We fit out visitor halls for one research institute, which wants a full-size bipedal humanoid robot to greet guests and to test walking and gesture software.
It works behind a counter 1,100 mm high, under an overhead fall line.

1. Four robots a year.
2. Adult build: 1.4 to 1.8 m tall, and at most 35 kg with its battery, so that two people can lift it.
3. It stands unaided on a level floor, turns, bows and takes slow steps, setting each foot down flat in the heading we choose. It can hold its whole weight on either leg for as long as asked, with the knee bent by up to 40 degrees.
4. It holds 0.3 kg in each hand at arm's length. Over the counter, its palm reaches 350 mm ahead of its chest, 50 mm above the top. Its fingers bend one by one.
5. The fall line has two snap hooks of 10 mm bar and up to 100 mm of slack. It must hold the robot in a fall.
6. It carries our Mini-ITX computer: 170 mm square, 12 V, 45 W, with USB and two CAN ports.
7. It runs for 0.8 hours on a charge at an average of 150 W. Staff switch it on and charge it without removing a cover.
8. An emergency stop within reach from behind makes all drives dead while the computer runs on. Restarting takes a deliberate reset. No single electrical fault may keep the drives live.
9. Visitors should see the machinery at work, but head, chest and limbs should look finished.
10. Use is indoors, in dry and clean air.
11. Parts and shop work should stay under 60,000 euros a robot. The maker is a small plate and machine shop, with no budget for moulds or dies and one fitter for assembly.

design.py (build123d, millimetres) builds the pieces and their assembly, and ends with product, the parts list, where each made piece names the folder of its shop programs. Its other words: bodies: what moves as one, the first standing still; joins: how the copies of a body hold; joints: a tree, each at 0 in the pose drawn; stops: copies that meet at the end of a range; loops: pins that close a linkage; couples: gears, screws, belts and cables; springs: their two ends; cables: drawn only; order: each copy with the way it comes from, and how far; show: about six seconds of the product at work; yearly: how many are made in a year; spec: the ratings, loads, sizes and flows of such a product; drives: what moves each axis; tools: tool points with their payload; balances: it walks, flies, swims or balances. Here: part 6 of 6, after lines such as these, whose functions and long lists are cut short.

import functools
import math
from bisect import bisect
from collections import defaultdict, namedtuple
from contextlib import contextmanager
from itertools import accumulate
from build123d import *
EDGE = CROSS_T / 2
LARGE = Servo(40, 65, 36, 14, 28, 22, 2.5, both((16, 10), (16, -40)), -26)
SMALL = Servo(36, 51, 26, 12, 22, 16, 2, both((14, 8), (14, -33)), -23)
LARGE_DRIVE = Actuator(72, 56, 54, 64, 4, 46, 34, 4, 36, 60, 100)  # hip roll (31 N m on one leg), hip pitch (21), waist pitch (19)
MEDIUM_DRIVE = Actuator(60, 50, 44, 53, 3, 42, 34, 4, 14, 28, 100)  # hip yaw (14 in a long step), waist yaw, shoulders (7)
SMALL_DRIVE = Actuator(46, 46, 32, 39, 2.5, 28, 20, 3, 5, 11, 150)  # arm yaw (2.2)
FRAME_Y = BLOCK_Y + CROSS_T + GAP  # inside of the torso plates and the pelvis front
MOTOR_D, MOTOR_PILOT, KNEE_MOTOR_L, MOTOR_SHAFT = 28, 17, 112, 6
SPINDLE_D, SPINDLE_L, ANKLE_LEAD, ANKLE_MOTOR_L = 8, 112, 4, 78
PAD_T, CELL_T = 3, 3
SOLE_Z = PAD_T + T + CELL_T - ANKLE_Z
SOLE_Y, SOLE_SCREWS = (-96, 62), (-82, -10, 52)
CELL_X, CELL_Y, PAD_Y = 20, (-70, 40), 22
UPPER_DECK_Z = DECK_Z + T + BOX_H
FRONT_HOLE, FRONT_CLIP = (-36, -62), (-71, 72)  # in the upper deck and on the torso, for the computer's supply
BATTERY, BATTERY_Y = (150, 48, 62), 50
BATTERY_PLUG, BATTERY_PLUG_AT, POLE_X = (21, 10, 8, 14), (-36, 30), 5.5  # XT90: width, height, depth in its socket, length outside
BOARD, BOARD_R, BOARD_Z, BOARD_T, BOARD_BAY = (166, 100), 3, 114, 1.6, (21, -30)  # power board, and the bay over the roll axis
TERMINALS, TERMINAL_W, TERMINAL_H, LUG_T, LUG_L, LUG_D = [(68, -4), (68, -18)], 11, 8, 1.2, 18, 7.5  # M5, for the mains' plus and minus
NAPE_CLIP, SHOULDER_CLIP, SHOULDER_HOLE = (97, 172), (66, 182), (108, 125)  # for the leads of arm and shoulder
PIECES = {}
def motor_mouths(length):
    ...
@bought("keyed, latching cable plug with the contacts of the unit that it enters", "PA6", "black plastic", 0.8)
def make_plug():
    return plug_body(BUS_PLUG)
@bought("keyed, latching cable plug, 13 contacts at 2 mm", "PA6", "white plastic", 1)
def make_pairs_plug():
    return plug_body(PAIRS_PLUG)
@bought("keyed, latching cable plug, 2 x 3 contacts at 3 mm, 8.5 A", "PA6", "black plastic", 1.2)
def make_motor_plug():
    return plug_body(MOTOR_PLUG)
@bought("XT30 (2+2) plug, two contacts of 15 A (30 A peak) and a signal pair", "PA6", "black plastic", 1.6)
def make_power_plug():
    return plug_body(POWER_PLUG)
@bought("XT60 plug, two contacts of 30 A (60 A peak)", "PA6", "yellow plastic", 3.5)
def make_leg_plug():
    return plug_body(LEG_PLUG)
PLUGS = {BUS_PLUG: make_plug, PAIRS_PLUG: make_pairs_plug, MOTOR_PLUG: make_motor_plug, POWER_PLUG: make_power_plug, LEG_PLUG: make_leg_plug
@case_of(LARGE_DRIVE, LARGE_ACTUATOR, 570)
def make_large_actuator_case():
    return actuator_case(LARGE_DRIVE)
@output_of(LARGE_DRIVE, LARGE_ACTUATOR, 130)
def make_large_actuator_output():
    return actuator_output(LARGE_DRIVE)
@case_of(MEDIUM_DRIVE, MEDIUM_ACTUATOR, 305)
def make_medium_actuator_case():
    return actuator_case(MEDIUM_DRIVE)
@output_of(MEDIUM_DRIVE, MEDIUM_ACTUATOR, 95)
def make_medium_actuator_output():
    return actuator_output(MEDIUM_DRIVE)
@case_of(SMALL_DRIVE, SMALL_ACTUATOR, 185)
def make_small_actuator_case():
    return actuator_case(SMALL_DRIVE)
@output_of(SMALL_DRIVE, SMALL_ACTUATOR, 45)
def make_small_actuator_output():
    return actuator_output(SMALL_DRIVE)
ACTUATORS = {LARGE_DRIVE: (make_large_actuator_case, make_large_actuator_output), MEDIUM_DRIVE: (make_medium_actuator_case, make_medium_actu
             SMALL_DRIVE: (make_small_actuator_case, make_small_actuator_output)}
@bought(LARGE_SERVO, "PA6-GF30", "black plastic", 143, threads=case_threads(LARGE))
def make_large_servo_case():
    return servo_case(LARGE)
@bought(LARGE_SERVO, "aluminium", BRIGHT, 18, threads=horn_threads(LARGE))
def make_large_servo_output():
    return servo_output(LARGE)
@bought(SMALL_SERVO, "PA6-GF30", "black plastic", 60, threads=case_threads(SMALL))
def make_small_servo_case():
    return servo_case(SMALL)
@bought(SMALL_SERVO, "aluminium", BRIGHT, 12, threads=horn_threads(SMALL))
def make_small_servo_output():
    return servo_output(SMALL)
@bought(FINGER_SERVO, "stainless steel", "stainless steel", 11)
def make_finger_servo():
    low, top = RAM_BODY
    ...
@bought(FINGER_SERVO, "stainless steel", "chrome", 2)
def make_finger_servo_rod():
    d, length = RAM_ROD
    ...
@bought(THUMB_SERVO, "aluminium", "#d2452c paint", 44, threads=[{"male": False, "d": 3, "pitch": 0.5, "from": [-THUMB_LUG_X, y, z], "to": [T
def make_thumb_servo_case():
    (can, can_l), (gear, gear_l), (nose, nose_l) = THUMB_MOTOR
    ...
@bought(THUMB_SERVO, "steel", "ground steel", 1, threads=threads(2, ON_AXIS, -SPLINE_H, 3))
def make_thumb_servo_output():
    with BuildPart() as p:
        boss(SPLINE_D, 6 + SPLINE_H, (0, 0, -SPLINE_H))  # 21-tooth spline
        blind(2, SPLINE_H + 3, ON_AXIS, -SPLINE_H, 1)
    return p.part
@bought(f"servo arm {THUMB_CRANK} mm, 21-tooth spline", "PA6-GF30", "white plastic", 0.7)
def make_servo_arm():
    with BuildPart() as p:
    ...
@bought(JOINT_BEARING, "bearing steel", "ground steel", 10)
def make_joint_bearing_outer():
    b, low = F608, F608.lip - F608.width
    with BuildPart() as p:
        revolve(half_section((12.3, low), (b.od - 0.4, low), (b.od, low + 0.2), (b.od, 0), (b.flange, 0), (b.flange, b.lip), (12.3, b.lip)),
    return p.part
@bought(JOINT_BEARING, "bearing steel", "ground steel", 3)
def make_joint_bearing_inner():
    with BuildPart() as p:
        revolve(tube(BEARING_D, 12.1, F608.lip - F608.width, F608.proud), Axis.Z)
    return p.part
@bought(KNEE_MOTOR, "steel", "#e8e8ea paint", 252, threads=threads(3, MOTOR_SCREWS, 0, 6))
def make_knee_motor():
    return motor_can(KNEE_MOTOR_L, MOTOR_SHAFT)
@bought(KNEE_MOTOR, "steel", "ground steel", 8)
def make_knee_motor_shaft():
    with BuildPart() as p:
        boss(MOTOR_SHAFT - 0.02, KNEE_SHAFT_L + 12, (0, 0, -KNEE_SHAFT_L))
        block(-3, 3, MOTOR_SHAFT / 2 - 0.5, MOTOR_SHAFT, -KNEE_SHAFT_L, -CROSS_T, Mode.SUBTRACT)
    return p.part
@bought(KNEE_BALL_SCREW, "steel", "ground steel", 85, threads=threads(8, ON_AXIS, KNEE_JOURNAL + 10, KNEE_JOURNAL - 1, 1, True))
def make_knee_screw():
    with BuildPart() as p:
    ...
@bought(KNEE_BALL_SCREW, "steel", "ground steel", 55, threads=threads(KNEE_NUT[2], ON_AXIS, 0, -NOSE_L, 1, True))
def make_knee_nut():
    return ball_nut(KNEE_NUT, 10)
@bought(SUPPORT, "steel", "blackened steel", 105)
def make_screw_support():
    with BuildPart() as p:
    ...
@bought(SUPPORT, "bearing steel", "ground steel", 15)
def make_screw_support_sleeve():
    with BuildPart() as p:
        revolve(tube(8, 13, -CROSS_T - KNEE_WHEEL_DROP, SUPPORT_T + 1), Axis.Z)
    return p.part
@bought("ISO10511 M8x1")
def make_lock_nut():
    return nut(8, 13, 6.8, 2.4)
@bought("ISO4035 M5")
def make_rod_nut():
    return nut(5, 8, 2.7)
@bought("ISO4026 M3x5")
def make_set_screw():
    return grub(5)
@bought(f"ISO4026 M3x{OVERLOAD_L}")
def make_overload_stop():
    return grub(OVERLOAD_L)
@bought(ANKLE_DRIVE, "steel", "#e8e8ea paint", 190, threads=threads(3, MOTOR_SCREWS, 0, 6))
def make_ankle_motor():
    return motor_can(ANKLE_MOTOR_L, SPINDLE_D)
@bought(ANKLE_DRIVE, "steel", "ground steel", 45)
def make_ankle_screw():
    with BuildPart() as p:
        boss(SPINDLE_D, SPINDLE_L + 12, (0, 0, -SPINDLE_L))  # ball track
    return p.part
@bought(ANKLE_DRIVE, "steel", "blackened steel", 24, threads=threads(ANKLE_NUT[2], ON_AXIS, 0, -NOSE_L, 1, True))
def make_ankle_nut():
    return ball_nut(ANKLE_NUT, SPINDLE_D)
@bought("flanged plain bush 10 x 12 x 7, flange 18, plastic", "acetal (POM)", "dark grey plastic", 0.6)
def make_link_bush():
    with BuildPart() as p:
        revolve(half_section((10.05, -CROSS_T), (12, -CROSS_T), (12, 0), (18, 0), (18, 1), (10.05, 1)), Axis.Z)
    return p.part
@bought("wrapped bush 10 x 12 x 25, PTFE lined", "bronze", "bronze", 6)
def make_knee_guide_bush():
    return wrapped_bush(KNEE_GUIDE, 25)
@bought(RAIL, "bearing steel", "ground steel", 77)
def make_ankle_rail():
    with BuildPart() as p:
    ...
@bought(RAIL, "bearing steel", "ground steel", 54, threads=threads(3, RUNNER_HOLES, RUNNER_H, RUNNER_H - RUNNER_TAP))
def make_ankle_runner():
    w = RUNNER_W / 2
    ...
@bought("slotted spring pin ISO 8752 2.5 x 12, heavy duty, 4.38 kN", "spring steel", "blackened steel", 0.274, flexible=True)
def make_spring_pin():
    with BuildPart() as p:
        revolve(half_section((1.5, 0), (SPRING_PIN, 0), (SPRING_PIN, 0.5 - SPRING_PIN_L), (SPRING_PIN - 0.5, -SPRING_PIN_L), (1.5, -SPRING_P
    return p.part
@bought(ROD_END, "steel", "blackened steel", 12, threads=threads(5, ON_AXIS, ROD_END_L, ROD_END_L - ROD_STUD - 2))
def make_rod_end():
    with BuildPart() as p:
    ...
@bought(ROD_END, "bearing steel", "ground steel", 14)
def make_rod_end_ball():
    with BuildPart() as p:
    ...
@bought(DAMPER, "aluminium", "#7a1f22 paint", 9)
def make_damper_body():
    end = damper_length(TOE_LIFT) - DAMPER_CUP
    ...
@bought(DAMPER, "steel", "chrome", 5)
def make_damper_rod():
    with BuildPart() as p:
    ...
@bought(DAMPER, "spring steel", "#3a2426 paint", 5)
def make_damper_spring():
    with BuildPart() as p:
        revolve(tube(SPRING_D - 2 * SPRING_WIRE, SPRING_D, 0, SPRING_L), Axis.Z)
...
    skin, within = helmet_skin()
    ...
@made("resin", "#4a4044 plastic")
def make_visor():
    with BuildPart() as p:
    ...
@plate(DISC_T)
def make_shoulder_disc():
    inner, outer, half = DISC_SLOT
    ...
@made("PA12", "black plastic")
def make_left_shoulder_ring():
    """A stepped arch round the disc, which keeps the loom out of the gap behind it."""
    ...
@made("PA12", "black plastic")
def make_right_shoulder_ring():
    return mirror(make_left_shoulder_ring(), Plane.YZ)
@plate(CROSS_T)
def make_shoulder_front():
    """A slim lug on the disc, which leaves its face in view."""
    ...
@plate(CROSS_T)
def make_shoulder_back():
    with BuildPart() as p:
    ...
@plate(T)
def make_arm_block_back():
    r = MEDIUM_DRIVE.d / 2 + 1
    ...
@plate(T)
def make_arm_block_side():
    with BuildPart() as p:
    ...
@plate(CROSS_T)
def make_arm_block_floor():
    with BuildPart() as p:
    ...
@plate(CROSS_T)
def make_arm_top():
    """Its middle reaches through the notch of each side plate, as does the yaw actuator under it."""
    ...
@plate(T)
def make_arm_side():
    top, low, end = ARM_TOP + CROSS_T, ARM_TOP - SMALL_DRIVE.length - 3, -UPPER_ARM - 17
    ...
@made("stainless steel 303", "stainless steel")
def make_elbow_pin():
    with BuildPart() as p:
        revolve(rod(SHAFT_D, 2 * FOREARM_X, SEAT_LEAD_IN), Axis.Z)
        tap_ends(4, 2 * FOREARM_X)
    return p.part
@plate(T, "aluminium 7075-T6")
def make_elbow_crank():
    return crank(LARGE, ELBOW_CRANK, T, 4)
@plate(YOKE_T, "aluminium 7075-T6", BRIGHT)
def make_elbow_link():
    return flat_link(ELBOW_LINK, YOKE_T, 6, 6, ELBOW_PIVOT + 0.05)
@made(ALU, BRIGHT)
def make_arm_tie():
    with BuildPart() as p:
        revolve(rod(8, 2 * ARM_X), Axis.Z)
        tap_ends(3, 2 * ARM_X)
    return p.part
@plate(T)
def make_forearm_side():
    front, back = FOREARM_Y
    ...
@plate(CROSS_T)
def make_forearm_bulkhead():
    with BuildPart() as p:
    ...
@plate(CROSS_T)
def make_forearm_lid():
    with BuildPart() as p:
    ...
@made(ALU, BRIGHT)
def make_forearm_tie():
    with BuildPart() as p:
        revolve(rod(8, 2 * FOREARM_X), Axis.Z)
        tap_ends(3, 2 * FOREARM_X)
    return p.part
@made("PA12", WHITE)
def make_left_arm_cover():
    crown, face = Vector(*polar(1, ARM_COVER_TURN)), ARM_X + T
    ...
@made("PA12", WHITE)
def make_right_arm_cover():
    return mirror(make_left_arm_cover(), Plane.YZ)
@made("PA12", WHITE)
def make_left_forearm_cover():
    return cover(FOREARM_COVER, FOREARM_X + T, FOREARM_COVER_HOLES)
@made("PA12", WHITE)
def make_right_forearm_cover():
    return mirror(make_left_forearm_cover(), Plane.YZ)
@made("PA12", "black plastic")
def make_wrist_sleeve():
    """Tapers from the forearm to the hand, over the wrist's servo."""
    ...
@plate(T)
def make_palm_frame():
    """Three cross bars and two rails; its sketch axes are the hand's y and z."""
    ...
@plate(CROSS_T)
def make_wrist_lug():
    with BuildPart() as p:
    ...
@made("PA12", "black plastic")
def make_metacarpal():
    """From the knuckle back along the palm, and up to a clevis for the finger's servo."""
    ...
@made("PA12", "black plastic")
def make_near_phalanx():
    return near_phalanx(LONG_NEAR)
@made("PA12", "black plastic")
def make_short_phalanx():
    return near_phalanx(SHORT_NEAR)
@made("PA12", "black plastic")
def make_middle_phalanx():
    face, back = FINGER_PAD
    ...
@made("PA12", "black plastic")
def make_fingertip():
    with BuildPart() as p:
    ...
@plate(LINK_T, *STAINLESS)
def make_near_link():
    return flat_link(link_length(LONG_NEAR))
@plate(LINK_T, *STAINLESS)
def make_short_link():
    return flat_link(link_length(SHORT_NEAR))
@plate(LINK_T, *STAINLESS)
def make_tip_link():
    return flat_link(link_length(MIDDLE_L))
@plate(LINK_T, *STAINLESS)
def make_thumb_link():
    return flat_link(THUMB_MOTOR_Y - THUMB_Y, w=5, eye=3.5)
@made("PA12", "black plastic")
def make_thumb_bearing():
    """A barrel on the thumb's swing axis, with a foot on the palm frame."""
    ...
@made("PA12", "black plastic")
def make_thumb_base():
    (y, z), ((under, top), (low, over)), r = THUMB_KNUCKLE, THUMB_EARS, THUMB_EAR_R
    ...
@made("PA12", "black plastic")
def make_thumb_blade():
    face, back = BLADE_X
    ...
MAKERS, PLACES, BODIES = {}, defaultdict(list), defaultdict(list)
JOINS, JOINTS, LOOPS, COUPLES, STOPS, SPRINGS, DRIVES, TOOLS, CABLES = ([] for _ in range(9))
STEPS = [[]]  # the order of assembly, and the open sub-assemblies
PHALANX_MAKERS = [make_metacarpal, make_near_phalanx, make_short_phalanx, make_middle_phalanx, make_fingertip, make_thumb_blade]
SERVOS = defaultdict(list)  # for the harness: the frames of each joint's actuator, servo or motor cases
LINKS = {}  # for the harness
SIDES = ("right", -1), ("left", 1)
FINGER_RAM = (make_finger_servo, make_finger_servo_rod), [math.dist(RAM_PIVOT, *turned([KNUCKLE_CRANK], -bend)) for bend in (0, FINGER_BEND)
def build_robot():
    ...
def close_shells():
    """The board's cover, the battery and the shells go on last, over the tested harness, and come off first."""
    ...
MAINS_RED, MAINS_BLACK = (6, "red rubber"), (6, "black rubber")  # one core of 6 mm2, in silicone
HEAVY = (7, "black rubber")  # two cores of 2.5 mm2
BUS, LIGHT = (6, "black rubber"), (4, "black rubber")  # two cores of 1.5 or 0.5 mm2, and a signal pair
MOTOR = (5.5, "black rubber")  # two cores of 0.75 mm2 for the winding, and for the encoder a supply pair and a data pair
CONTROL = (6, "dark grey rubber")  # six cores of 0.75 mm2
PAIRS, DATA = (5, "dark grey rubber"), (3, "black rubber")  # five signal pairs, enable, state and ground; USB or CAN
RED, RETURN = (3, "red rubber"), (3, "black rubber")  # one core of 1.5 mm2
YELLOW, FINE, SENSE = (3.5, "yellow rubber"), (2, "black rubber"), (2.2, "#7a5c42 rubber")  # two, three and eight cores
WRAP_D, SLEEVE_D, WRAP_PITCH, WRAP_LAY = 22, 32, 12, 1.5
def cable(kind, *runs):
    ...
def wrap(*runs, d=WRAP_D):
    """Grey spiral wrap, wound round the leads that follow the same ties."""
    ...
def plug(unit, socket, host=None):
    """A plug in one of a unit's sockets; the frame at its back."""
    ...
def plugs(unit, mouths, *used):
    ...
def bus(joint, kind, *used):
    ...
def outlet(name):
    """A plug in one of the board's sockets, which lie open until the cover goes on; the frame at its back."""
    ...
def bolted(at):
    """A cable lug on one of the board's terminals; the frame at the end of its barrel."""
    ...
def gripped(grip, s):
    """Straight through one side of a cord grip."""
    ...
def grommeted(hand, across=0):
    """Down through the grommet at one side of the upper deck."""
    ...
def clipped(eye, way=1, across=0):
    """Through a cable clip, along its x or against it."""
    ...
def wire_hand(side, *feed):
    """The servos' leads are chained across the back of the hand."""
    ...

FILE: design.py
def wire_leg(side, half, waist):
    """Gives the roll actuator's second plug, for the side that feeds the waist's yaw."""
    hip, block, yoke, thigh, shin, foot = (LINKS[f"{side} {link}"] for link in ("hip", "hip block", "yoke", "thigh", "shin", "foot"))
    (torso_grip, torso_clip, _), (grip, clip, front_clip), (leg_clip, can_clip, knee_clip) = (LINKS[f"{side} {name}"] for name in ("torso grips", "pelvis grips", "thigh clips"))
    roll, pitch, (yaw,) = bus(f"{side} hip roll", LARGE_DRIVE, *range(1 + (side == "left"))), bus(f"{side} hip pitch", LARGE_DRIVE), bus(f"{side} hip yaw", MEDIUM_DRIVE, 0)
    supply, onward, can, *knee_ports = plugs(LINKS[f"{side} thigh box"], KNEE_MOUTHS)
    inner_port, feed, outer_port, *cell_ports = plugs(LINKS[f"{side} shin box"], ANKLE_MOUTHS)
    knee = [plug(motor, *motor_mouths(KNEE_MOTOR_L)) for motor in SERVOS[f"{side} knee"]]
    ankle = [plug(motor, *motor_mouths(ANKLE_MOTOR_L)) for motor in SERVOS[f"{side} ankle"]]
    can_port = plug(LINKS["computer"], CAN_MOUTHS[side == "right"], LINKS["mainboard"])
    # The three supply leads cross the waist in loops that stand clear of door and pack, and are longer than full bow, turn and lean together ask.
    cable(BUS, outlet(f"{side} roll"), *gripped(torso_grip, -1), (half, (58, 84, -4), (62, 104, -28)), (waist, (79, 206, 162), (77, 200, 109)), (hip, (-59, 105, 76), (-63, 84, 55)),
          *gripped(grip, -1), (hip, (-62, 81, -23), (-82, 89, -44), (-103, 105, -35), (-99, 117, -9)), roll[0])
    cable(BUS, outlet(f"{side} hip"), *gripped(torso_grip, 1), (half, (71, 83, -3), (78, 101, -27)), (waist, (110, 200, 163), (109, 194, 111)), (hip, (-42, 104, 77), (-50, 84, 56)),
          *gripped(grip, 1), (hip, (-46, 91, -37), (-27, 87, -57)), (block, (-2, 71, -57)), pitch[1])
    cable(BUS, pitch[0], (block, (11, 58, -65)), (yoke, (11, 105, -88), (10, 104, -126)), (thigh, (9, 66, -143)), yaw)
    cable(HEAVY, outlet(f"{side} leg"), clipped(torso_clip), (half, (41, 94, -14), (53, 172, -66)), (waist, (52, 217, 134), (44, 200, 92)), (hip, (-86, 115, 55), (-90, 87, 28)), clipped(clip),
          (hip, (-88, 86, -61)), (yoke, (-77, 156, -138), (-43, 128, -196)), (thigh, (6, 48, -197)), clipped(leg_clip), (thigh, (25, -29, -183), (8, -44, -182)), supply)
    cable(DATA, can_port, (half, (26, -116, 9)), (waist, (30, -113, 208), (30, -162, 127), (25, -141, 75)), (hip, (-91, -88, 29)), clipped(front_clip),
          (hip, (-89, -98, -62), (-64, -121, -90)), (thigh, (-23, -117, -109), (10, -100, -103), (29, -64, -103)), clipped(can_clip), (thigh, (23, -36, -160), (2, -30, -178)), can)
    cable(MOTOR, knee_ports[0], (thigh, (6, -3, -192), (11, 56, -181), (20, 89, -155), (31, 86, -128)), knee[0])
    cable(MOTOR, knee_ports[1], (thigh, (13, 2, -172), (11, 64, -171), (-13, 92, -147), (-30, 84, -125)), knee[1])
    cable(BUS, onward, (thigh, (12, -43, -192), (30, -60, -227)), clipped(knee_clip, -1), (thigh, (24, -69, -334), (23, -58, -383), (22, -26, -427)), (shin, (13, 14, -25), (3, 35, -60)), feed)
    cable(MOTOR, outer_port, (shin, (32, 59, -35), (76, 65, -58)), ankle[0])
    cable(MOTOR, inner_port, (shin, (-32, 59, -35), (-76, 65, -58)), ankle[1])
    for s, socket in zip((-1, 1), cell_ports):
        heel, ball = (foot.at(s * CELL_X, y, SOLE_Z - CELL_T / 2) for y in CELL_Y[::-1])
        cable(SENSE, socket, (shin, (s * 11, 37, -200)), clipped(LINKS[f"{side} shin clip"], -1, -s * 1.3), (foot, (s * 12, 46, -2), (s * CELL_X, 80, -26), (s * CELL_X, 84, -56)),
              heel.front(SOLE_Y[1] + 4 - CELL_Y[1], 1), heel.front(7, 1))
        cable(SENSE, heel.front(-7, -1), ball.front(7, 1))
    return roll[-1]


def wire_arm(side, half):
    shoulder, block, arm, forearm, wrist, hand = (LINKS[f"{side} {link}"] for link in ("shoulder", "arm block", "upper arm", "forearm", "wrist", "hand"))
    pitch, yaw, roll = (bus(f"{side} {joint}", kind) for joint, kind in (("shoulder pitch", MEDIUM_DRIVE), ("arm yaw", SMALL_DRIVE), ("forearm roll", SMALL)))
    (lift,), (elbow,), (nod,) = bus(f"{side} shoulder roll", MEDIUM_DRIVE, 1), bus(f"{side} elbow", LARGE, 0), bus(f"{side} wrist pitch", SMALL, 1)
    feed, *box = plugs(LINKS[f"{side} hand box"], HAND_MOUTHS)
    clip, (over, down) = LINKS[f"{side} torso grips"][2], ARCHES[side]
    wrap((half, *over), (block, down[0]))
    if side == "right":
        wrap((block, *down), d=SLEEVE_D)
    cable(BUS, outlet(f"{side} shoulder"), (half, (100, 83, 125), (107, 75, 125)), half.front(FRAME_Y - 4, 1).at(*SHOULDER_HOLE).at(1), (half, (107, 56, 128), (85, 29, 154)), pitch[0])
    # Shoulder roll and arm are fed through the arch, which ends close to the shoulder's centre and so has slack in every pose.
    cable(BUS, pitch[1], (half, (79, 7, 165), (76, 55, 163)), clipped(LINKS[f"{side} shoulder clip"], -1), (half, (76, 62, 196)), (half, *over[1:4]), (block, (20, -8, 66), (27, -13, 50)), lift)
    cable(BUS, outlet(f"{side} arm"), (half, (106, 84, 148), (111, 81, 162)), clipped(clip, -1), (half, (73, 79, 204), (61, 68, 218)),
          (half, *over), (block, *down), (block, (14, -62, -69)), (arm, (2, -66, -118), (-3, -30, -134)), yaw[0])
    cable(BUS, yaw[1], (arm, (-8, 9, -117), (-26, 18, -137)), clipped(LINKS[f"{side} arm clip"]), (arm, (-30, 34, -215), (-22, 36, -255)), (forearm, (-8, 26, -1), (-1, 0, -45)), feed)
    cable(LIGHT, box[0], (forearm, (3, 37, -69), (10, 48, -30)), (arm, (24, 30, -262), (36, 10, -215), (38, 5, -182)), elbow)
    cable(LIGHT, box[1], (forearm, (-10, 8, -133), (-20, 47, -128), (-9, 53, -62)), roll[1])
    cable(LIGHT, roll[0], (forearm, (5, 15, -128), (5, -3, -128), (6, -33, -147)), (wrist, (5, -58, 43)), nod)
    wire_hand(side, box[2], (forearm, (9, -6, -129), (10, -26, -134), (21, -35, -149)), (wrist, (18, -37, 34)))


# over the torso, and down the arm block
ARCHES = {"right": ([(62, 50, 226), (84, 30, 226), (127, 20, 222), (180, 0, 220), (214, -18, 202)], [(32, -42, 42), (33, -49, 0), (30, -54, -44)]),
          "left": ([(62, 50, 226), (84, 27, 225), (130, 0, 217), (177, -30, 200), (207, -42, 184)], [(36, -34, 34), (34, -42, 5), (28, -47, -24)])}


def wire_trunk(hip_outlet):
    pelvis, waist, block, torso, neck, head, pc = (LINKS[link] for link in ("pelvis", "waist", "waist block", "torso", "neck", "head", "computer"))
    battery, contactor, button = LINKS["battery"], LINKS["contactor"], LINKS["stop button"]
    plus, minus = (battery.front(-BATTERY[1] / 2 - BATTERY_PLUG[3], -1).at(*BATTERY_PLUG_AT).at(x) for x in (POLE_X, -POLE_X))
    live, switched, ground = (contactor.at(*at, CONTACTOR_H) for at in CONTACTOR_STUDS)
    control, always_on = plugs(contactor, CONTACTOR_MOUTHS)
    converter, interface = plugs(LINKS["converter"], CONVERTER_MOUTHS), plugs(LINKS["interface"], INTERFACE_MOUTHS)
    ports, (sensor,) = plugs(pc, PORT_MOUTHS), plugs(LINKS["inertial sensor"], SENSOR_MOUTHS)
    pitch, (yaw,) = bus("waist pitch", LARGE_DRIVE), bus("waist yaw", MEDIUM_DRIVE, 1)
    right_rod, (left_rod,) = plugs(SERVOS["right waist rod"][0], WAIST_RAM_MOUTHS), plugs(SERVOS["left waist rod"][0], WAIST_RAM_MOUTHS, 0)
    turn, (nod,) = bus("neck yaw", SMALL), bus("neck pitch", SMALL, 0)
    camera, speaker = plug(LINKS["camera"], *CAMERA_MOUTHS), plug(LINKS["loudspeaker"], *SPEAKER_MOUTHS)
    cable(MAINS_RED, plus, (waist, (-35, -57, 114), (-45, -86, 133), (-34, -88, 161), (-10, -77, 165)), live)
    cable(MAINS_RED, bolted(TERMINALS[0]), (torso, (-103, 89, 104), (-114, 83, 88)), *gripped(LINKS["right mains grip"], 1), (torso, (-118, 84, 27), (-111, 128, -33)), (waist, (-98, 138, 183), (-87, 76, 182)),
          *gripped(LINKS["right deck grip"], 1), (waist, (-81, 3, 195), (-78, -11, 188)), grommeted(-1, 3.3), (waist, (-76, -28, 146), (-62, -45, 140), (-27, -57, 165), (-6, -55, 161)), switched)
    cable(MAINS_BLACK, bolted(TERMINALS[1]), (torso, (-104, 88, 87)), *gripped(LINKS["right mains grip"], -1), (torso, (-106, 83, 30), (-100, 123, -28)), (waist, (-87, 136, 187), (-75, 79, 182)),
          *gripped(LINKS["right deck grip"], -1), (waist, (-71, 3, 194), (-70, -11, 187)), grommeted(-1, -3.3), (waist, (-69, -22, 147), (-60, -20, 132), (-49, -10, 125)), minus)
    cable(RETURN, minus.at(3, 3), (waist, (-37, -3, 134), (-25, -38, 163), (-15, -55, 160)), ground)
    cable(CONTROL, outlet("contactor"), (torso, (110, 84, 92)), *gripped(LINKS["left mains grip"], 1), (torso, (117, 86, 24), (104, 124, -27)), (waist, (84, 137, 185), (74, 80, 182)),
          *gripped(LINKS["left deck grip"], -1), (waist, (73, 6, 196), (73, -11, 187)), grommeted(1), (waist, (70, -31, 133), (52, -53, 109)), control)
    cable(LIGHT, outlet("stop"), (torso, (-42, 74, 189), (-40, 46, 198), (-24, 33, 195), (-7, 36, 189)), button.under(-STOP_DEEP))
    cable(RED, always_on.at(-1.6), (waist, (-37, -64, 108), (-45, -64, 125)), waist.under(UPPER_DECK_Z + EDGE).at(*FRONT_HOLE).at(0, -1.6), (waist, (-28, -78, 192), (-26, -92, 212)), (torso, (-36, -84, -6), (-42, -77, 22), (-48, -73, 48)),
          clipped(LINKS["front clip"], -1, 1.6), (torso, (-59, -48, 90), (-59, 31, 47), (-55, 53, 57)), converter[1].at(-1.6))
    cable(RETURN, always_on.at(1.6), (waist, (-37, -60, 108), (-45, -60, 125)), waist.under(UPPER_DECK_Z + EDGE).at(*FRONT_HOLE).at(0, 1.6), (waist, (-46, -76, 192), (-52, -91, 212)), (torso, (-48, -84, -6), (-46, -77, 22), (-52, -73, 50)),
          clipped(LINKS["front clip"], -1, -1.6), (torso, (-63, -48, 90), (-54, 31, 46), (-51, 53, 56)), converter[1].at(1.6))
    cable(YELLOW, converter[0], (torso, (-56, 49, 164), (-73, 3, 185), (-91, -38, 176)), (torso, (-96, -72, 148)), (pc, (-66, 178, 30), (-36, 170, 36), (-21, 136, 41)), ports[4])
    cable(YELLOW, pc.at(-60, 48, BOARD_T), (pc, (-20, 58, 42), (-9, 61, 40)), pc.at(-4, 62, COOLER_Z[1]))
    cable(DATA, ports[0], (torso, (-108, -68, 84), (-87, -17, 69), (8, 18, 45), (42, 48, 45)), interface[0])
    cable(PAIRS, outlet("pairs"), (torso, (49, 71, 193), (53, 46, 190), (55, 38, 173)), interface[1])
    cable(DATA, ports[1], (torso, (-111, -68, 111), (-96, -50, 160)), sensor)
    nape = (torso, (-6, 44, 232)), (head, (4, 80, -66), (-2, 90, -34), (-8, 99, 5), (-10, 107, 50))
    wrap(*nape)
    cable(DATA, ports[2], (torso, (-96, -83, 146), (-89, -44, 163), (-60, 15, 192)), *nape, (head, (-41, 102, 54), (-25, 9, 70)), camera)
    cable(DATA, ports[3], (torso, (-90, -81, 155), (-92, -59, 155), (-10, -3, 231)), *nape, speaker)
    cable(BUS, outlet("waist"), (torso, (9, 76, 52), (16, 50, 46), (47, 21, 67), (34, -3, 98), (-1, -9, 92)), pitch[0])
    cable(LIGHT, pitch[1], (block, (-24, 4, 66), (-78, -1, 48), (-125, -39, -38), (-147, -66, -33)), right_rod[1])
    cable(LIGHT, right_rod[0], (block, (-150, -75, -33), (-125, -40, -25), (-66, -34, 36), (0, -36, 50), (66, -34, 36), (120, -37, -27), (146, -61, -36)), left_rod)
    cable(BUS, hip_outlet, (pelvis, (27, 128, -4), (-4, 101, 22)), yaw)
    cable(LIGHT, outlet("neck"), (torso, (-52, 72, 188), (-42, 30, 170), (-16, -26, 148)), turn[0])
    cable(LIGHT, turn[1], (torso, (8, -24, 148), (20, 20, 164), (24, 38, 186), (12, 42, 205)), nape[0], (head, nape[1][1], (29, 67, -28), (33, 54, -5)), nod)


def lay_harness():
    for side, hand in SIDES:
        half, waist = (LINKS[link].sub(x=(hand, 0, 0)) for link in ("torso", "waist"))
        hip_outlet = wire_leg(side, half, waist)
        wire_arm(side, half)
    wire_trunk(hip_outlet)


build_robot()
lay_harness()
close_shells()


def copies(name):
    return [place * MAKERS[name]() for place in PLACES[name]]


if __name__ == "__main__":
    assembly = Compound(children=[
        *copies("Pelvis back"),  # Pelvis back
        *copies("Large actuator case"),  # Large actuator case
        *copies("Large actuator output"),  # Large actuator output
        *copies("Button screw M4x10"),  # Button screw M4x10
        *copies("Block end"),  # Block end
        *copies("Button screw M4x12"),  # Button screw M4x12
        *copies("Cord grip"),  # Cord grip
        *copies("Button screw M3x12"),  # Button screw M3x12
        *copies("Cable clip"),  # Cable clip
        *copies("Button screw M3x6"),  # Button screw M3x6
        *copies("Pelvis top"),  # Pelvis top
        *copies("Medium actuator case"),  # Medium actuator case
        *copies("Medium actuator output"),  # Medium actuator output
        *copies("Button screw M3x10"),  # Button screw M3x10
        *copies("Spring pin"),  # Spring pin
        *copies("Knee shelf"),  # Knee shelf
        *copies("Screw support"),  # Screw support
        *copies("Screw support sleeve"),  # Screw support sleeve
        *copies("Button screw M3x16"),  # Button screw M3x16
        *copies("Knee motor"),  # Knee motor
        *copies("Knee motor shaft"),  # Knee motor shaft
        *copies("Knee pinion"),  # Knee pinion
        *copies("Set screw"),  # Set screw
        *copies("Knee screw"),  # Knee screw
        *copies("Knee nut"),  # Knee nut
        *copies("Knee wheel"),  # Knee wheel
        *copies("Lock nut"),  # Lock nut
        *copies("Knee carriage"),  # Knee carriage
        *copies("Knee guide bush"),  # Knee guide bush
        *copies("Knee guide"),  # Knee guide
        *copies("Button screw M5x12"),  # Button screw M5x12
        *copies("Thigh stay"),  # Thigh stay
        *copies("Knee link"),  # Knee link
        *copies("Link bush"),  # Link bush
        *copies("Knee trunnion"),  # Knee trunnion
        *copies("Knee pin"),  # Knee pin
        *copies("Knee guard"),  # Knee guard
        *copies("Tapping screw 2.9x13"),  # Tapping screw 2.9x13
        *copies("Thigh side"),  # Thigh side
        *copies("Motor controller"),  # Motor controller
        *copies("Button screw M3x8"),  # Button screw M3x8
        *copies("Thigh top"),  # Thigh top
        *copies("Joint bearing outer"),  # Joint bearing outer
        *copies("Joint bearing inner"),  # Joint bearing inner
        *copies("Knee cheek"),  # Knee cheek
        *copies("Axle"),  # Axle
        *copies("Button screw M5x10"),  # Button screw M5x10
        *copies("Shin shelf"),  # Shin shelf
        *copies("Ankle motor"),  # Ankle motor
        *copies("Ankle screw"),  # Ankle screw
        *copies("Ankle nut"),  # Ankle nut
        *copies("Shin spine"),  # Shin spine
        *copies("Ankle rail"),  # Ankle rail
        *copies("Cap screw M3x8"),  # Cap screw M3x8
        *copies("Ankle runner"),  # Ankle runner
        *copies("Ankle carriage"),  # Ankle carriage
        *copies("Button screw M3x35"),  # Button screw M3x35
        *copies("Shin stay"),  # Shin stay
        *copies("Shin plate"),  # Shin plate
        *copies("Ankle controller"),  # Ankle controller
        *copies("Shin top"),  # Shin top
        *copies("Ankle cross"),  # Ankle cross
        *copies("Pitch pin"),  # Pitch pin
        *copies("Roll pin"),  # Roll pin
        *copies("Foot lug"),  # Foot lug
        *copies("Foot side"),  # Foot side
        *copies("Sole plate"),  # Sole plate
        *copies("Load cell"),  # Load cell
        *copies("Tread"),  # Tread
        *copies("Wave washer"),  # Wave washer
        *copies("Sole post"),  # Sole post
        *copies("Overload stop"),  # Overload stop
        *copies("Sole pad"),  # Sole pad
        *copies("Toe axle"),  # Toe axle
        *copies("Toes"),  # Toes
        *copies("Toe pad"),  # Toe pad
        *copies("Toe link"),  # Toe link
        *copies("Toe lever"),  # Toe lever
        *copies("Toe cross pin"),  # Toe cross pin
        *copies("Toe pin"),  # Toe pin
        *copies("Damper body"),  # Damper body
        *copies("Damper rod"),  # Damper rod
        *copies("Damper spring"),  # Damper spring
        *copies("Damper pin"),  # Damper pin
        *copies("Instep bar"),  # Instep bar
        *copies("Ankle lug"),  # Ankle lug
        *copies("Shin rib"),  # Shin rib
        *copies("Knee post"),  # Knee post
        *copies("Push rod"),  # Push rod
        *copies("Rod nut"),  # Rod nut
        *copies("Rod end"),  # Rod end
        *copies("Rod end ball"),  # Rod end ball
        *copies("Cap screw M6x25"),  # Cap screw M6x25
        *copies("Cap screw M6x30"),  # Cap screw M6x30
        *copies("Knee plate"),  # Knee plate
        *copies("Hip yoke floor"),  # Hip yoke floor
        *copies("Hip yoke side"),  # Hip yoke side
        *copies("Actuator cheek"),  # Actuator cheek
        *copies("Block cheek"),  # Block cheek
        *copies("Pelvis web"),  # Pelvis web
        *copies("Pelvis front"),  # Pelvis front
        *copies("Lower deck"),  # Lower deck
        *copies("Contactor"),  # Contactor
        *copies("Waist post"),  # Waist post
        *copies("Waist column"),  # Waist column
        *copies("Button screw M4x16"),  # Button screw M4x16
        *copies("Battery strap"),  # Battery strap
        *copies("Waist beam"),  # Waist beam
        *copies("Rod foot pin"),  # Rod foot pin
        *copies("Waist cheek"),  # Waist cheek
        *copies("Upper deck"),  # Upper deck
        *copies("Grommet"),  # Grommet
        *copies("Torso back"),  # Torso back
        *copies("Bus interface"),  # Bus interface
        *copies("Converter"),  # Converter
        *copies("Standoff"),  # Standoff
        *copies("Power board"),  # Power board
        *copies("Power socket"),  # Power socket
        *copies("Leg socket"),  # Leg socket
        *copies("Pairs socket"),  # Pairs socket
        *copies("Stop socket"),  # Stop socket
        *copies("Contactor socket"),  # Contactor socket
        *copies("Board terminal"),  # Board terminal
        *copies("Reset button"),  # Reset button
        *copies("Small grommet"),  # Small grommet
        *copies("Stop pod"),  # Stop pod
        *copies("Stop button"),  # Stop button
        *copies("Stop button nut"),  # Stop button nut
        *copies("Stop contacts"),  # Stop contacts
        *copies("Tapping screw 2.9x9.5"),  # Tapping screw 2.9x9.5
        *copies("Shoulder plate"),  # Shoulder plate
        *copies("Eye bar"),  # Eye bar
        *copies("Tether eye"),  # Tether eye
        *copies("Right shoulder ring"),  # Right shoulder ring
        *copies("Left shoulder ring"),  # Left shoulder ring
        *copies("Top deck"),  # Top deck
        *copies("Neck post"),  # Neck post
        *copies("Small servo case"),  # Small servo case
        *copies("Small servo output"),  # Small servo output
        *copies("Button screw M2.5x10"),  # Button screw M2.5x10
        *copies("Inertial sensor"),  # Inertial sensor
        *copies("Torso front"),  # Torso front
        *copies("Rod head pin"),  # Rod head pin
        *copies("Waist rod drive"),  # Waist rod drive
        *copies("Waist rod"),  # Waist rod
        *copies("Waist rod tube"),  # Waist rod tube
        *copies("Button screw M4x8"),  # Button screw M4x8
        *copies("Computer"),  # Computer
        *copies("Computer cooler"),  # Computer cooler
        *copies("Computer fan"),  # Computer fan
        *copies("Computer fan cap"),  # Computer fan cap
        *copies("Computer ports"),  # Computer ports
        *copies("Neck hub"),  # Neck hub
        *copies("Neck stem"),  # Neck stem
        *copies("Cap screw M2x6"),  # Cap screw M2x6
        *copies("Neck plate"),  # Neck plate
        *copies("Nape arm"),  # Nape arm
        *copies("Neck bar"),  # Neck bar
        *copies("Skull deck"),  # Skull deck
        *copies("Camera"),  # Camera
        *copies("Loudspeaker"),  # Loudspeaker
        *copies("Servo lug"),  # Servo lug
        *copies("Nod crank"),  # Nod crank
        *copies("Cap screw M2x8"),  # Cap screw M2x8
        *copies("Head lug"),  # Head lug
        *copies("Nodding screw"),  # Nodding screw
        *copies("Nape link"),  # Nape link
        *copies("Link screw"),  # Link screw
        *copies("Jaw"),  # Jaw
        *copies("Skull side"),  # Skull side
        *copies("Shoulder disc"),  # Shoulder disc
        *copies("Shoulder back"),  # Shoulder back
        *copies("Arm top"),  # Arm top
        *copies("Small actuator case"),  # Small actuator case
        *copies("Small actuator output"),  # Small actuator output
        *copies("Button screw M2.5x12"),  # Button screw M2.5x12
        *copies("Arm block floor"),  # Arm block floor
        *copies("Arm block back"),  # Arm block back
        *copies("Arm block side"),  # Arm block side
        *copies("Arm side"),  # Arm side
        *copies("Large servo case"),  # Large servo case
        *copies("Large servo output"),  # Large servo output
        *copies("Arm tie"),  # Arm tie
        *copies("Button screw M2.5x8"),  # Button screw M2.5x8
        *copies("Elbow crank"),  # Elbow crank
        *copies("Button screw M2.5x6"),  # Button screw M2.5x6
        *copies("Elbow pin"),  # Elbow pin
        *copies("Forearm side"),  # Forearm side
        *copies("Forearm bulkhead"),  # Forearm bulkhead
        *copies("Swivel base"),  # Swivel base
        *copies("Cap screw M2x10"),  # Cap screw M2x10
        *copies("Swivel cheek"),  # Swivel cheek
        *copies("Wrist sleeve"),  # Wrist sleeve
        *copies("Palm frame"),  # Palm frame
        *copies("Wrist lug"),  # Wrist lug
        *copies("Fingertip"),  # Fingertip
        *copies("Tip link"),  # Tip link
        *copies("Finger pin"),  # Finger pin
        *copies("Middle phalanx"),  # Middle phalanx
        *copies("Near link"),  # Near link
        *copies("Link pin"),  # Link pin
        *copies("Near phalanx"),  # Near phalanx
        *copies("Metacarpal"),  # Metacarpal
        *copies("Finger servo"),  # Finger servo
        *copies("Finger servo rod"),  # Finger servo rod
        *copies("Tapping screw 2.2x9.5"),  # Tapping screw 2.2x9.5
        *copies("Short link"),  # Short link
        *copies("Short phalanx"),  # Short phalanx
        *copies("Thumb base"),  # Thumb base
        *copies("Thumb blade"),  # Thumb blade
        *copies("Thumb bearing"),  # Thumb bearing
        *copies("Thumb pin"),  # Thumb pin
        *copies("Thumb servo case"),  # Thumb servo case
        *copies("Thumb servo output"),  # Thumb servo output
        *copies("Servo arm"),  # Servo arm
        *copies("Thumb link"),  # Thumb link
        *copies("Crank pin"),  # Crank pin
        *copies("Forearm lid"),  # Forearm lid
        *copies("Hand controller"),  # Hand controller
        *copies("Forearm tie"),  # Forearm tie
        *copies("Elbow link"),  # Elbow link
        *copies("Elbow screw"),  # Elbow screw
        *copies("Right forearm cover"),  # Right forearm cover
        *copies("Right arm cover"),  # Right arm cover
        *copies("Shoulder front"),  # Shoulder front
        *copies("Left forearm cover"),  # Left forearm cover
        *copies("Left arm cover"),  # Left arm cover
        *copies("Power plug"),  # Power plug
        *copies("Leg plug"),  # Leg plug
        *copies("Plug"),  # Plug
        *copies("Motor plug"),  # Motor plug
        *copies("Pairs plug"),  # Pairs plug
        *copies("Cable lug"),  # Cable lug
        *copies("Button screw M5x8"),  # Button screw M5x8
        *copies("Board cover"),  # Board cover
        *copies("Battery"),  # Battery
        *copies("Battery plug"),  # Battery plug
        *copies("Waist box"),  # Waist box
        *copies("Battery door"),  # Battery door
        *copies("Thigh shell"),  # Thigh shell
        *copies("Shin shell"),  # Shin shell
        *copies("Chest shell"),  # Chest shell
        *copies("Chest window"),  # Chest window
        *copies("Wireless adapter"),  # Wireless adapter
        *copies("Helmet"),  # Helmet
        *copies("Visor"),  # Visor
        *copies("Cap screw M2x20"),  # Cap screw M2x20
    ])


def limbs(right, left=None):
    return {f"{side} {joint.replace('_', ' ')}": value for side, values in (("right", right), ("left", right if left is None else left)) for joint, value in values.items()}


def leg(lift=0, **more):
    """Hip, knee and ankle bend together to lift a foot."""
    return dict(hip_pitch=lift, knee=1.5 * lift, ankle_pitch=-0.2 * lift, **more)


AT_REST = dict.fromkeys(("shoulder_pitch", "shoulder_roll", "arm_yaw", "elbow", "forearm_roll", "wrist_pitch"), 0)
SHOW = [
    {"move": {"neck yaw": -50, **limbs(dict(shoulder_roll=10, arm_yaw=15), dict(shoulder_pitch=75, shoulder_roll=30, arm_yaw=5, elbow=10, forearm_roll=-100, wrist_pitch=-25))}, "seconds": 1.2},
    {"move": {"neck pitch": 10, **limbs({}, dict(arm_yaw=40, wrist_pitch=10))}, "seconds": 0.6},
    {"move": {"neck yaw": -10, "neck pitch": -8, "waist yaw": 22, "waist pitch": 10, "waist roll": -6,
              **limbs(dict(shoulder_pitch=45, shoulder_roll=25, arm_yaw=30, elbow=-30, forearm_roll=70, wrist_pitch=-30),
                      dict(shoulder_pitch=55, shoulder_roll=15, arm_yaw=-15, elbow=-45, forearm_roll=-65, wrist_pitch=15, index=42, thumb=20))}, "seconds": 1.2},
    {"move": {"waist yaw": 0, "waist pitch": 0, "waist roll": 3, "neck pitch": 0, **limbs(leg(32, hip_roll=6, hip_yaw=10, ankle_roll=-5) | dict(shoulder_pitch=-10, elbow=10), dict(shoulder_pitch=35, elbow=-5))}, "seconds": 1},
    {"move": limbs(leg(hip_roll=0, hip_yaw=0, ankle_roll=0) | dict(shoulder_pitch=10), dict(shoulder_pitch=15)), "seconds": 0.7},
    {"move": {"waist roll": -5, **limbs(dict(shoulder_pitch=35), leg(28, hip_roll=9, hip_yaw=8, ankle_roll=5) | dict(shoulder_pitch=-5))}, "seconds": 0.9},
    {"move": {"waist roll": 0, "neck yaw": 0, **limbs(AT_REST, leg(hip_roll=0, hip_yaw=0, ankle_roll=0) | AT_REST | dict(index=0, thumb=0))}, "seconds": 0.9},
]

product = {
    "name": "Open-frame humanoid robot",
    "yearly": 4,

    "pieces": PIECES,
    "bodies": dict(BODIES),
    "joins": JOINS,
    "joints": JOINTS,
    "loops": LOOPS,
    "couples": COUPLES,
    "stops": STOPS,
    "springs": SPRINGS,
    "drives": DRIVES,
    "tools": TOOLS,
    # Rails, all from the 14.8 V 10 Ah pack (16.8 V full, 100 A peak), which has the main switch. Its minus goes to the power board (MAINS) and to the contactor (RETURN).
    #   live, 7.5 A fuse in the contactor: to the 12 V 5 A converter (RED, RETURN), and on to the computer (YELLOW), whose USB gives 5 V to the camera,
    #     loudspeaker, inertial sensor, wireless adapter and bus interface (DATA). The cooler's fan hangs on the computer's own fan output (YELLOW).
    #   stop circuit, from the live rail (CONTROL) through a 1 A fuse: each of the button's two breaking contacts (LIGHT, four cores) holds one relay on the board.
    #     The relays lie in series: either breaks the precharge and the contactor's coil (0.3 A, CONTROL). They drop out at a stop, at a loss of supply, at a short
    #     between the channels, and when the computer takes its enable away (PAIRS, with a 0.1 s watchdog). Only the reset button brings them back, through the
    #     contactor's mirror contact; the rail is then precharged for 0.13 s, through a 1.5 A slow fuse, before the contactor closes. The computer runs on, and reads the state (PAIRS).
    #   drives, 40 A slow fuse and contactor: to the power board's two 85 A terminals (MAINS). The board has a fuse and a socket for each of these, with its peak current;
    #   no chain draws more than the 15 A of its XT30 plugs, its BUS lead and its fuse:
    #     each hip roll, 10 A; the left one's second socket feeds the waist's yaw, 5 A (BUS)
    #     each hip, 15 A: pitch, 10 A, and from it yaw, 5 A (BUS)
    #     each shoulder, 10 A: pitch, 5 A, and from it roll, 5 A (BUS)
    #     each arm, 14 A: yaw, 3 A, and from it the hand's controller (BUS). Its fused outlets feed the elbow (LIGHT, 6 A) and forearm roll and wrist (LIGHT, 3 A), and it gives
    #       6 V, 4.2 A to the five linear servos and the thumb's red servo in a chain (FINE)
    #     waist, 15 A: pitch, 10 A (BUS), and from it both push rods, 2.5 A each (LIGHT)
    #     neck, 3 A, with a 3 A fuse: yaw and pitch servos (LIGHT)
    #     each leg, 26 A, with XT60 plugs and a 30 A fuse: the thigh's controller (HEAVY), with CAN from the computer (DATA), for both knee motors and their
    #       encoders (MOTOR, 6 A each); from it the ankle controller (BUS, 14 A and CAN), for both ankle motors and their encoders (MOTOR, 7 A each) and
    #       the four load cells (SENSE)
    #   The board's brake resistor comes in at 17.6 V, under the 18 V that the drives bear, and takes what the motors give back while the contactor is open.
    # Each actuator and servo has its own driver and encoder, on one of five RS-485 pairs that come from the bus interface to the board (PAIRS) and leave it
    # with the outlets' leads. The computer keeps the sum under 60 A, and 30 A on average; if it doesn't, the main fuse is the weakest link.
    # No axis has a brake: without power the robot sags onto its tether.
    # Leads that cross a joint are held by a grip or clip before it, and hang free from there; the other points only give their lie.
    "cables": CABLES,
    "order": STEPS[0],
    "balances": True,
    "show": SHOW,
    "spec": {
        "grams": 25000,
        "size": [None, None, 1605],
        "volts": 14.8,
        "watts": 150,
        "run_hours": 0.8,
    },
}
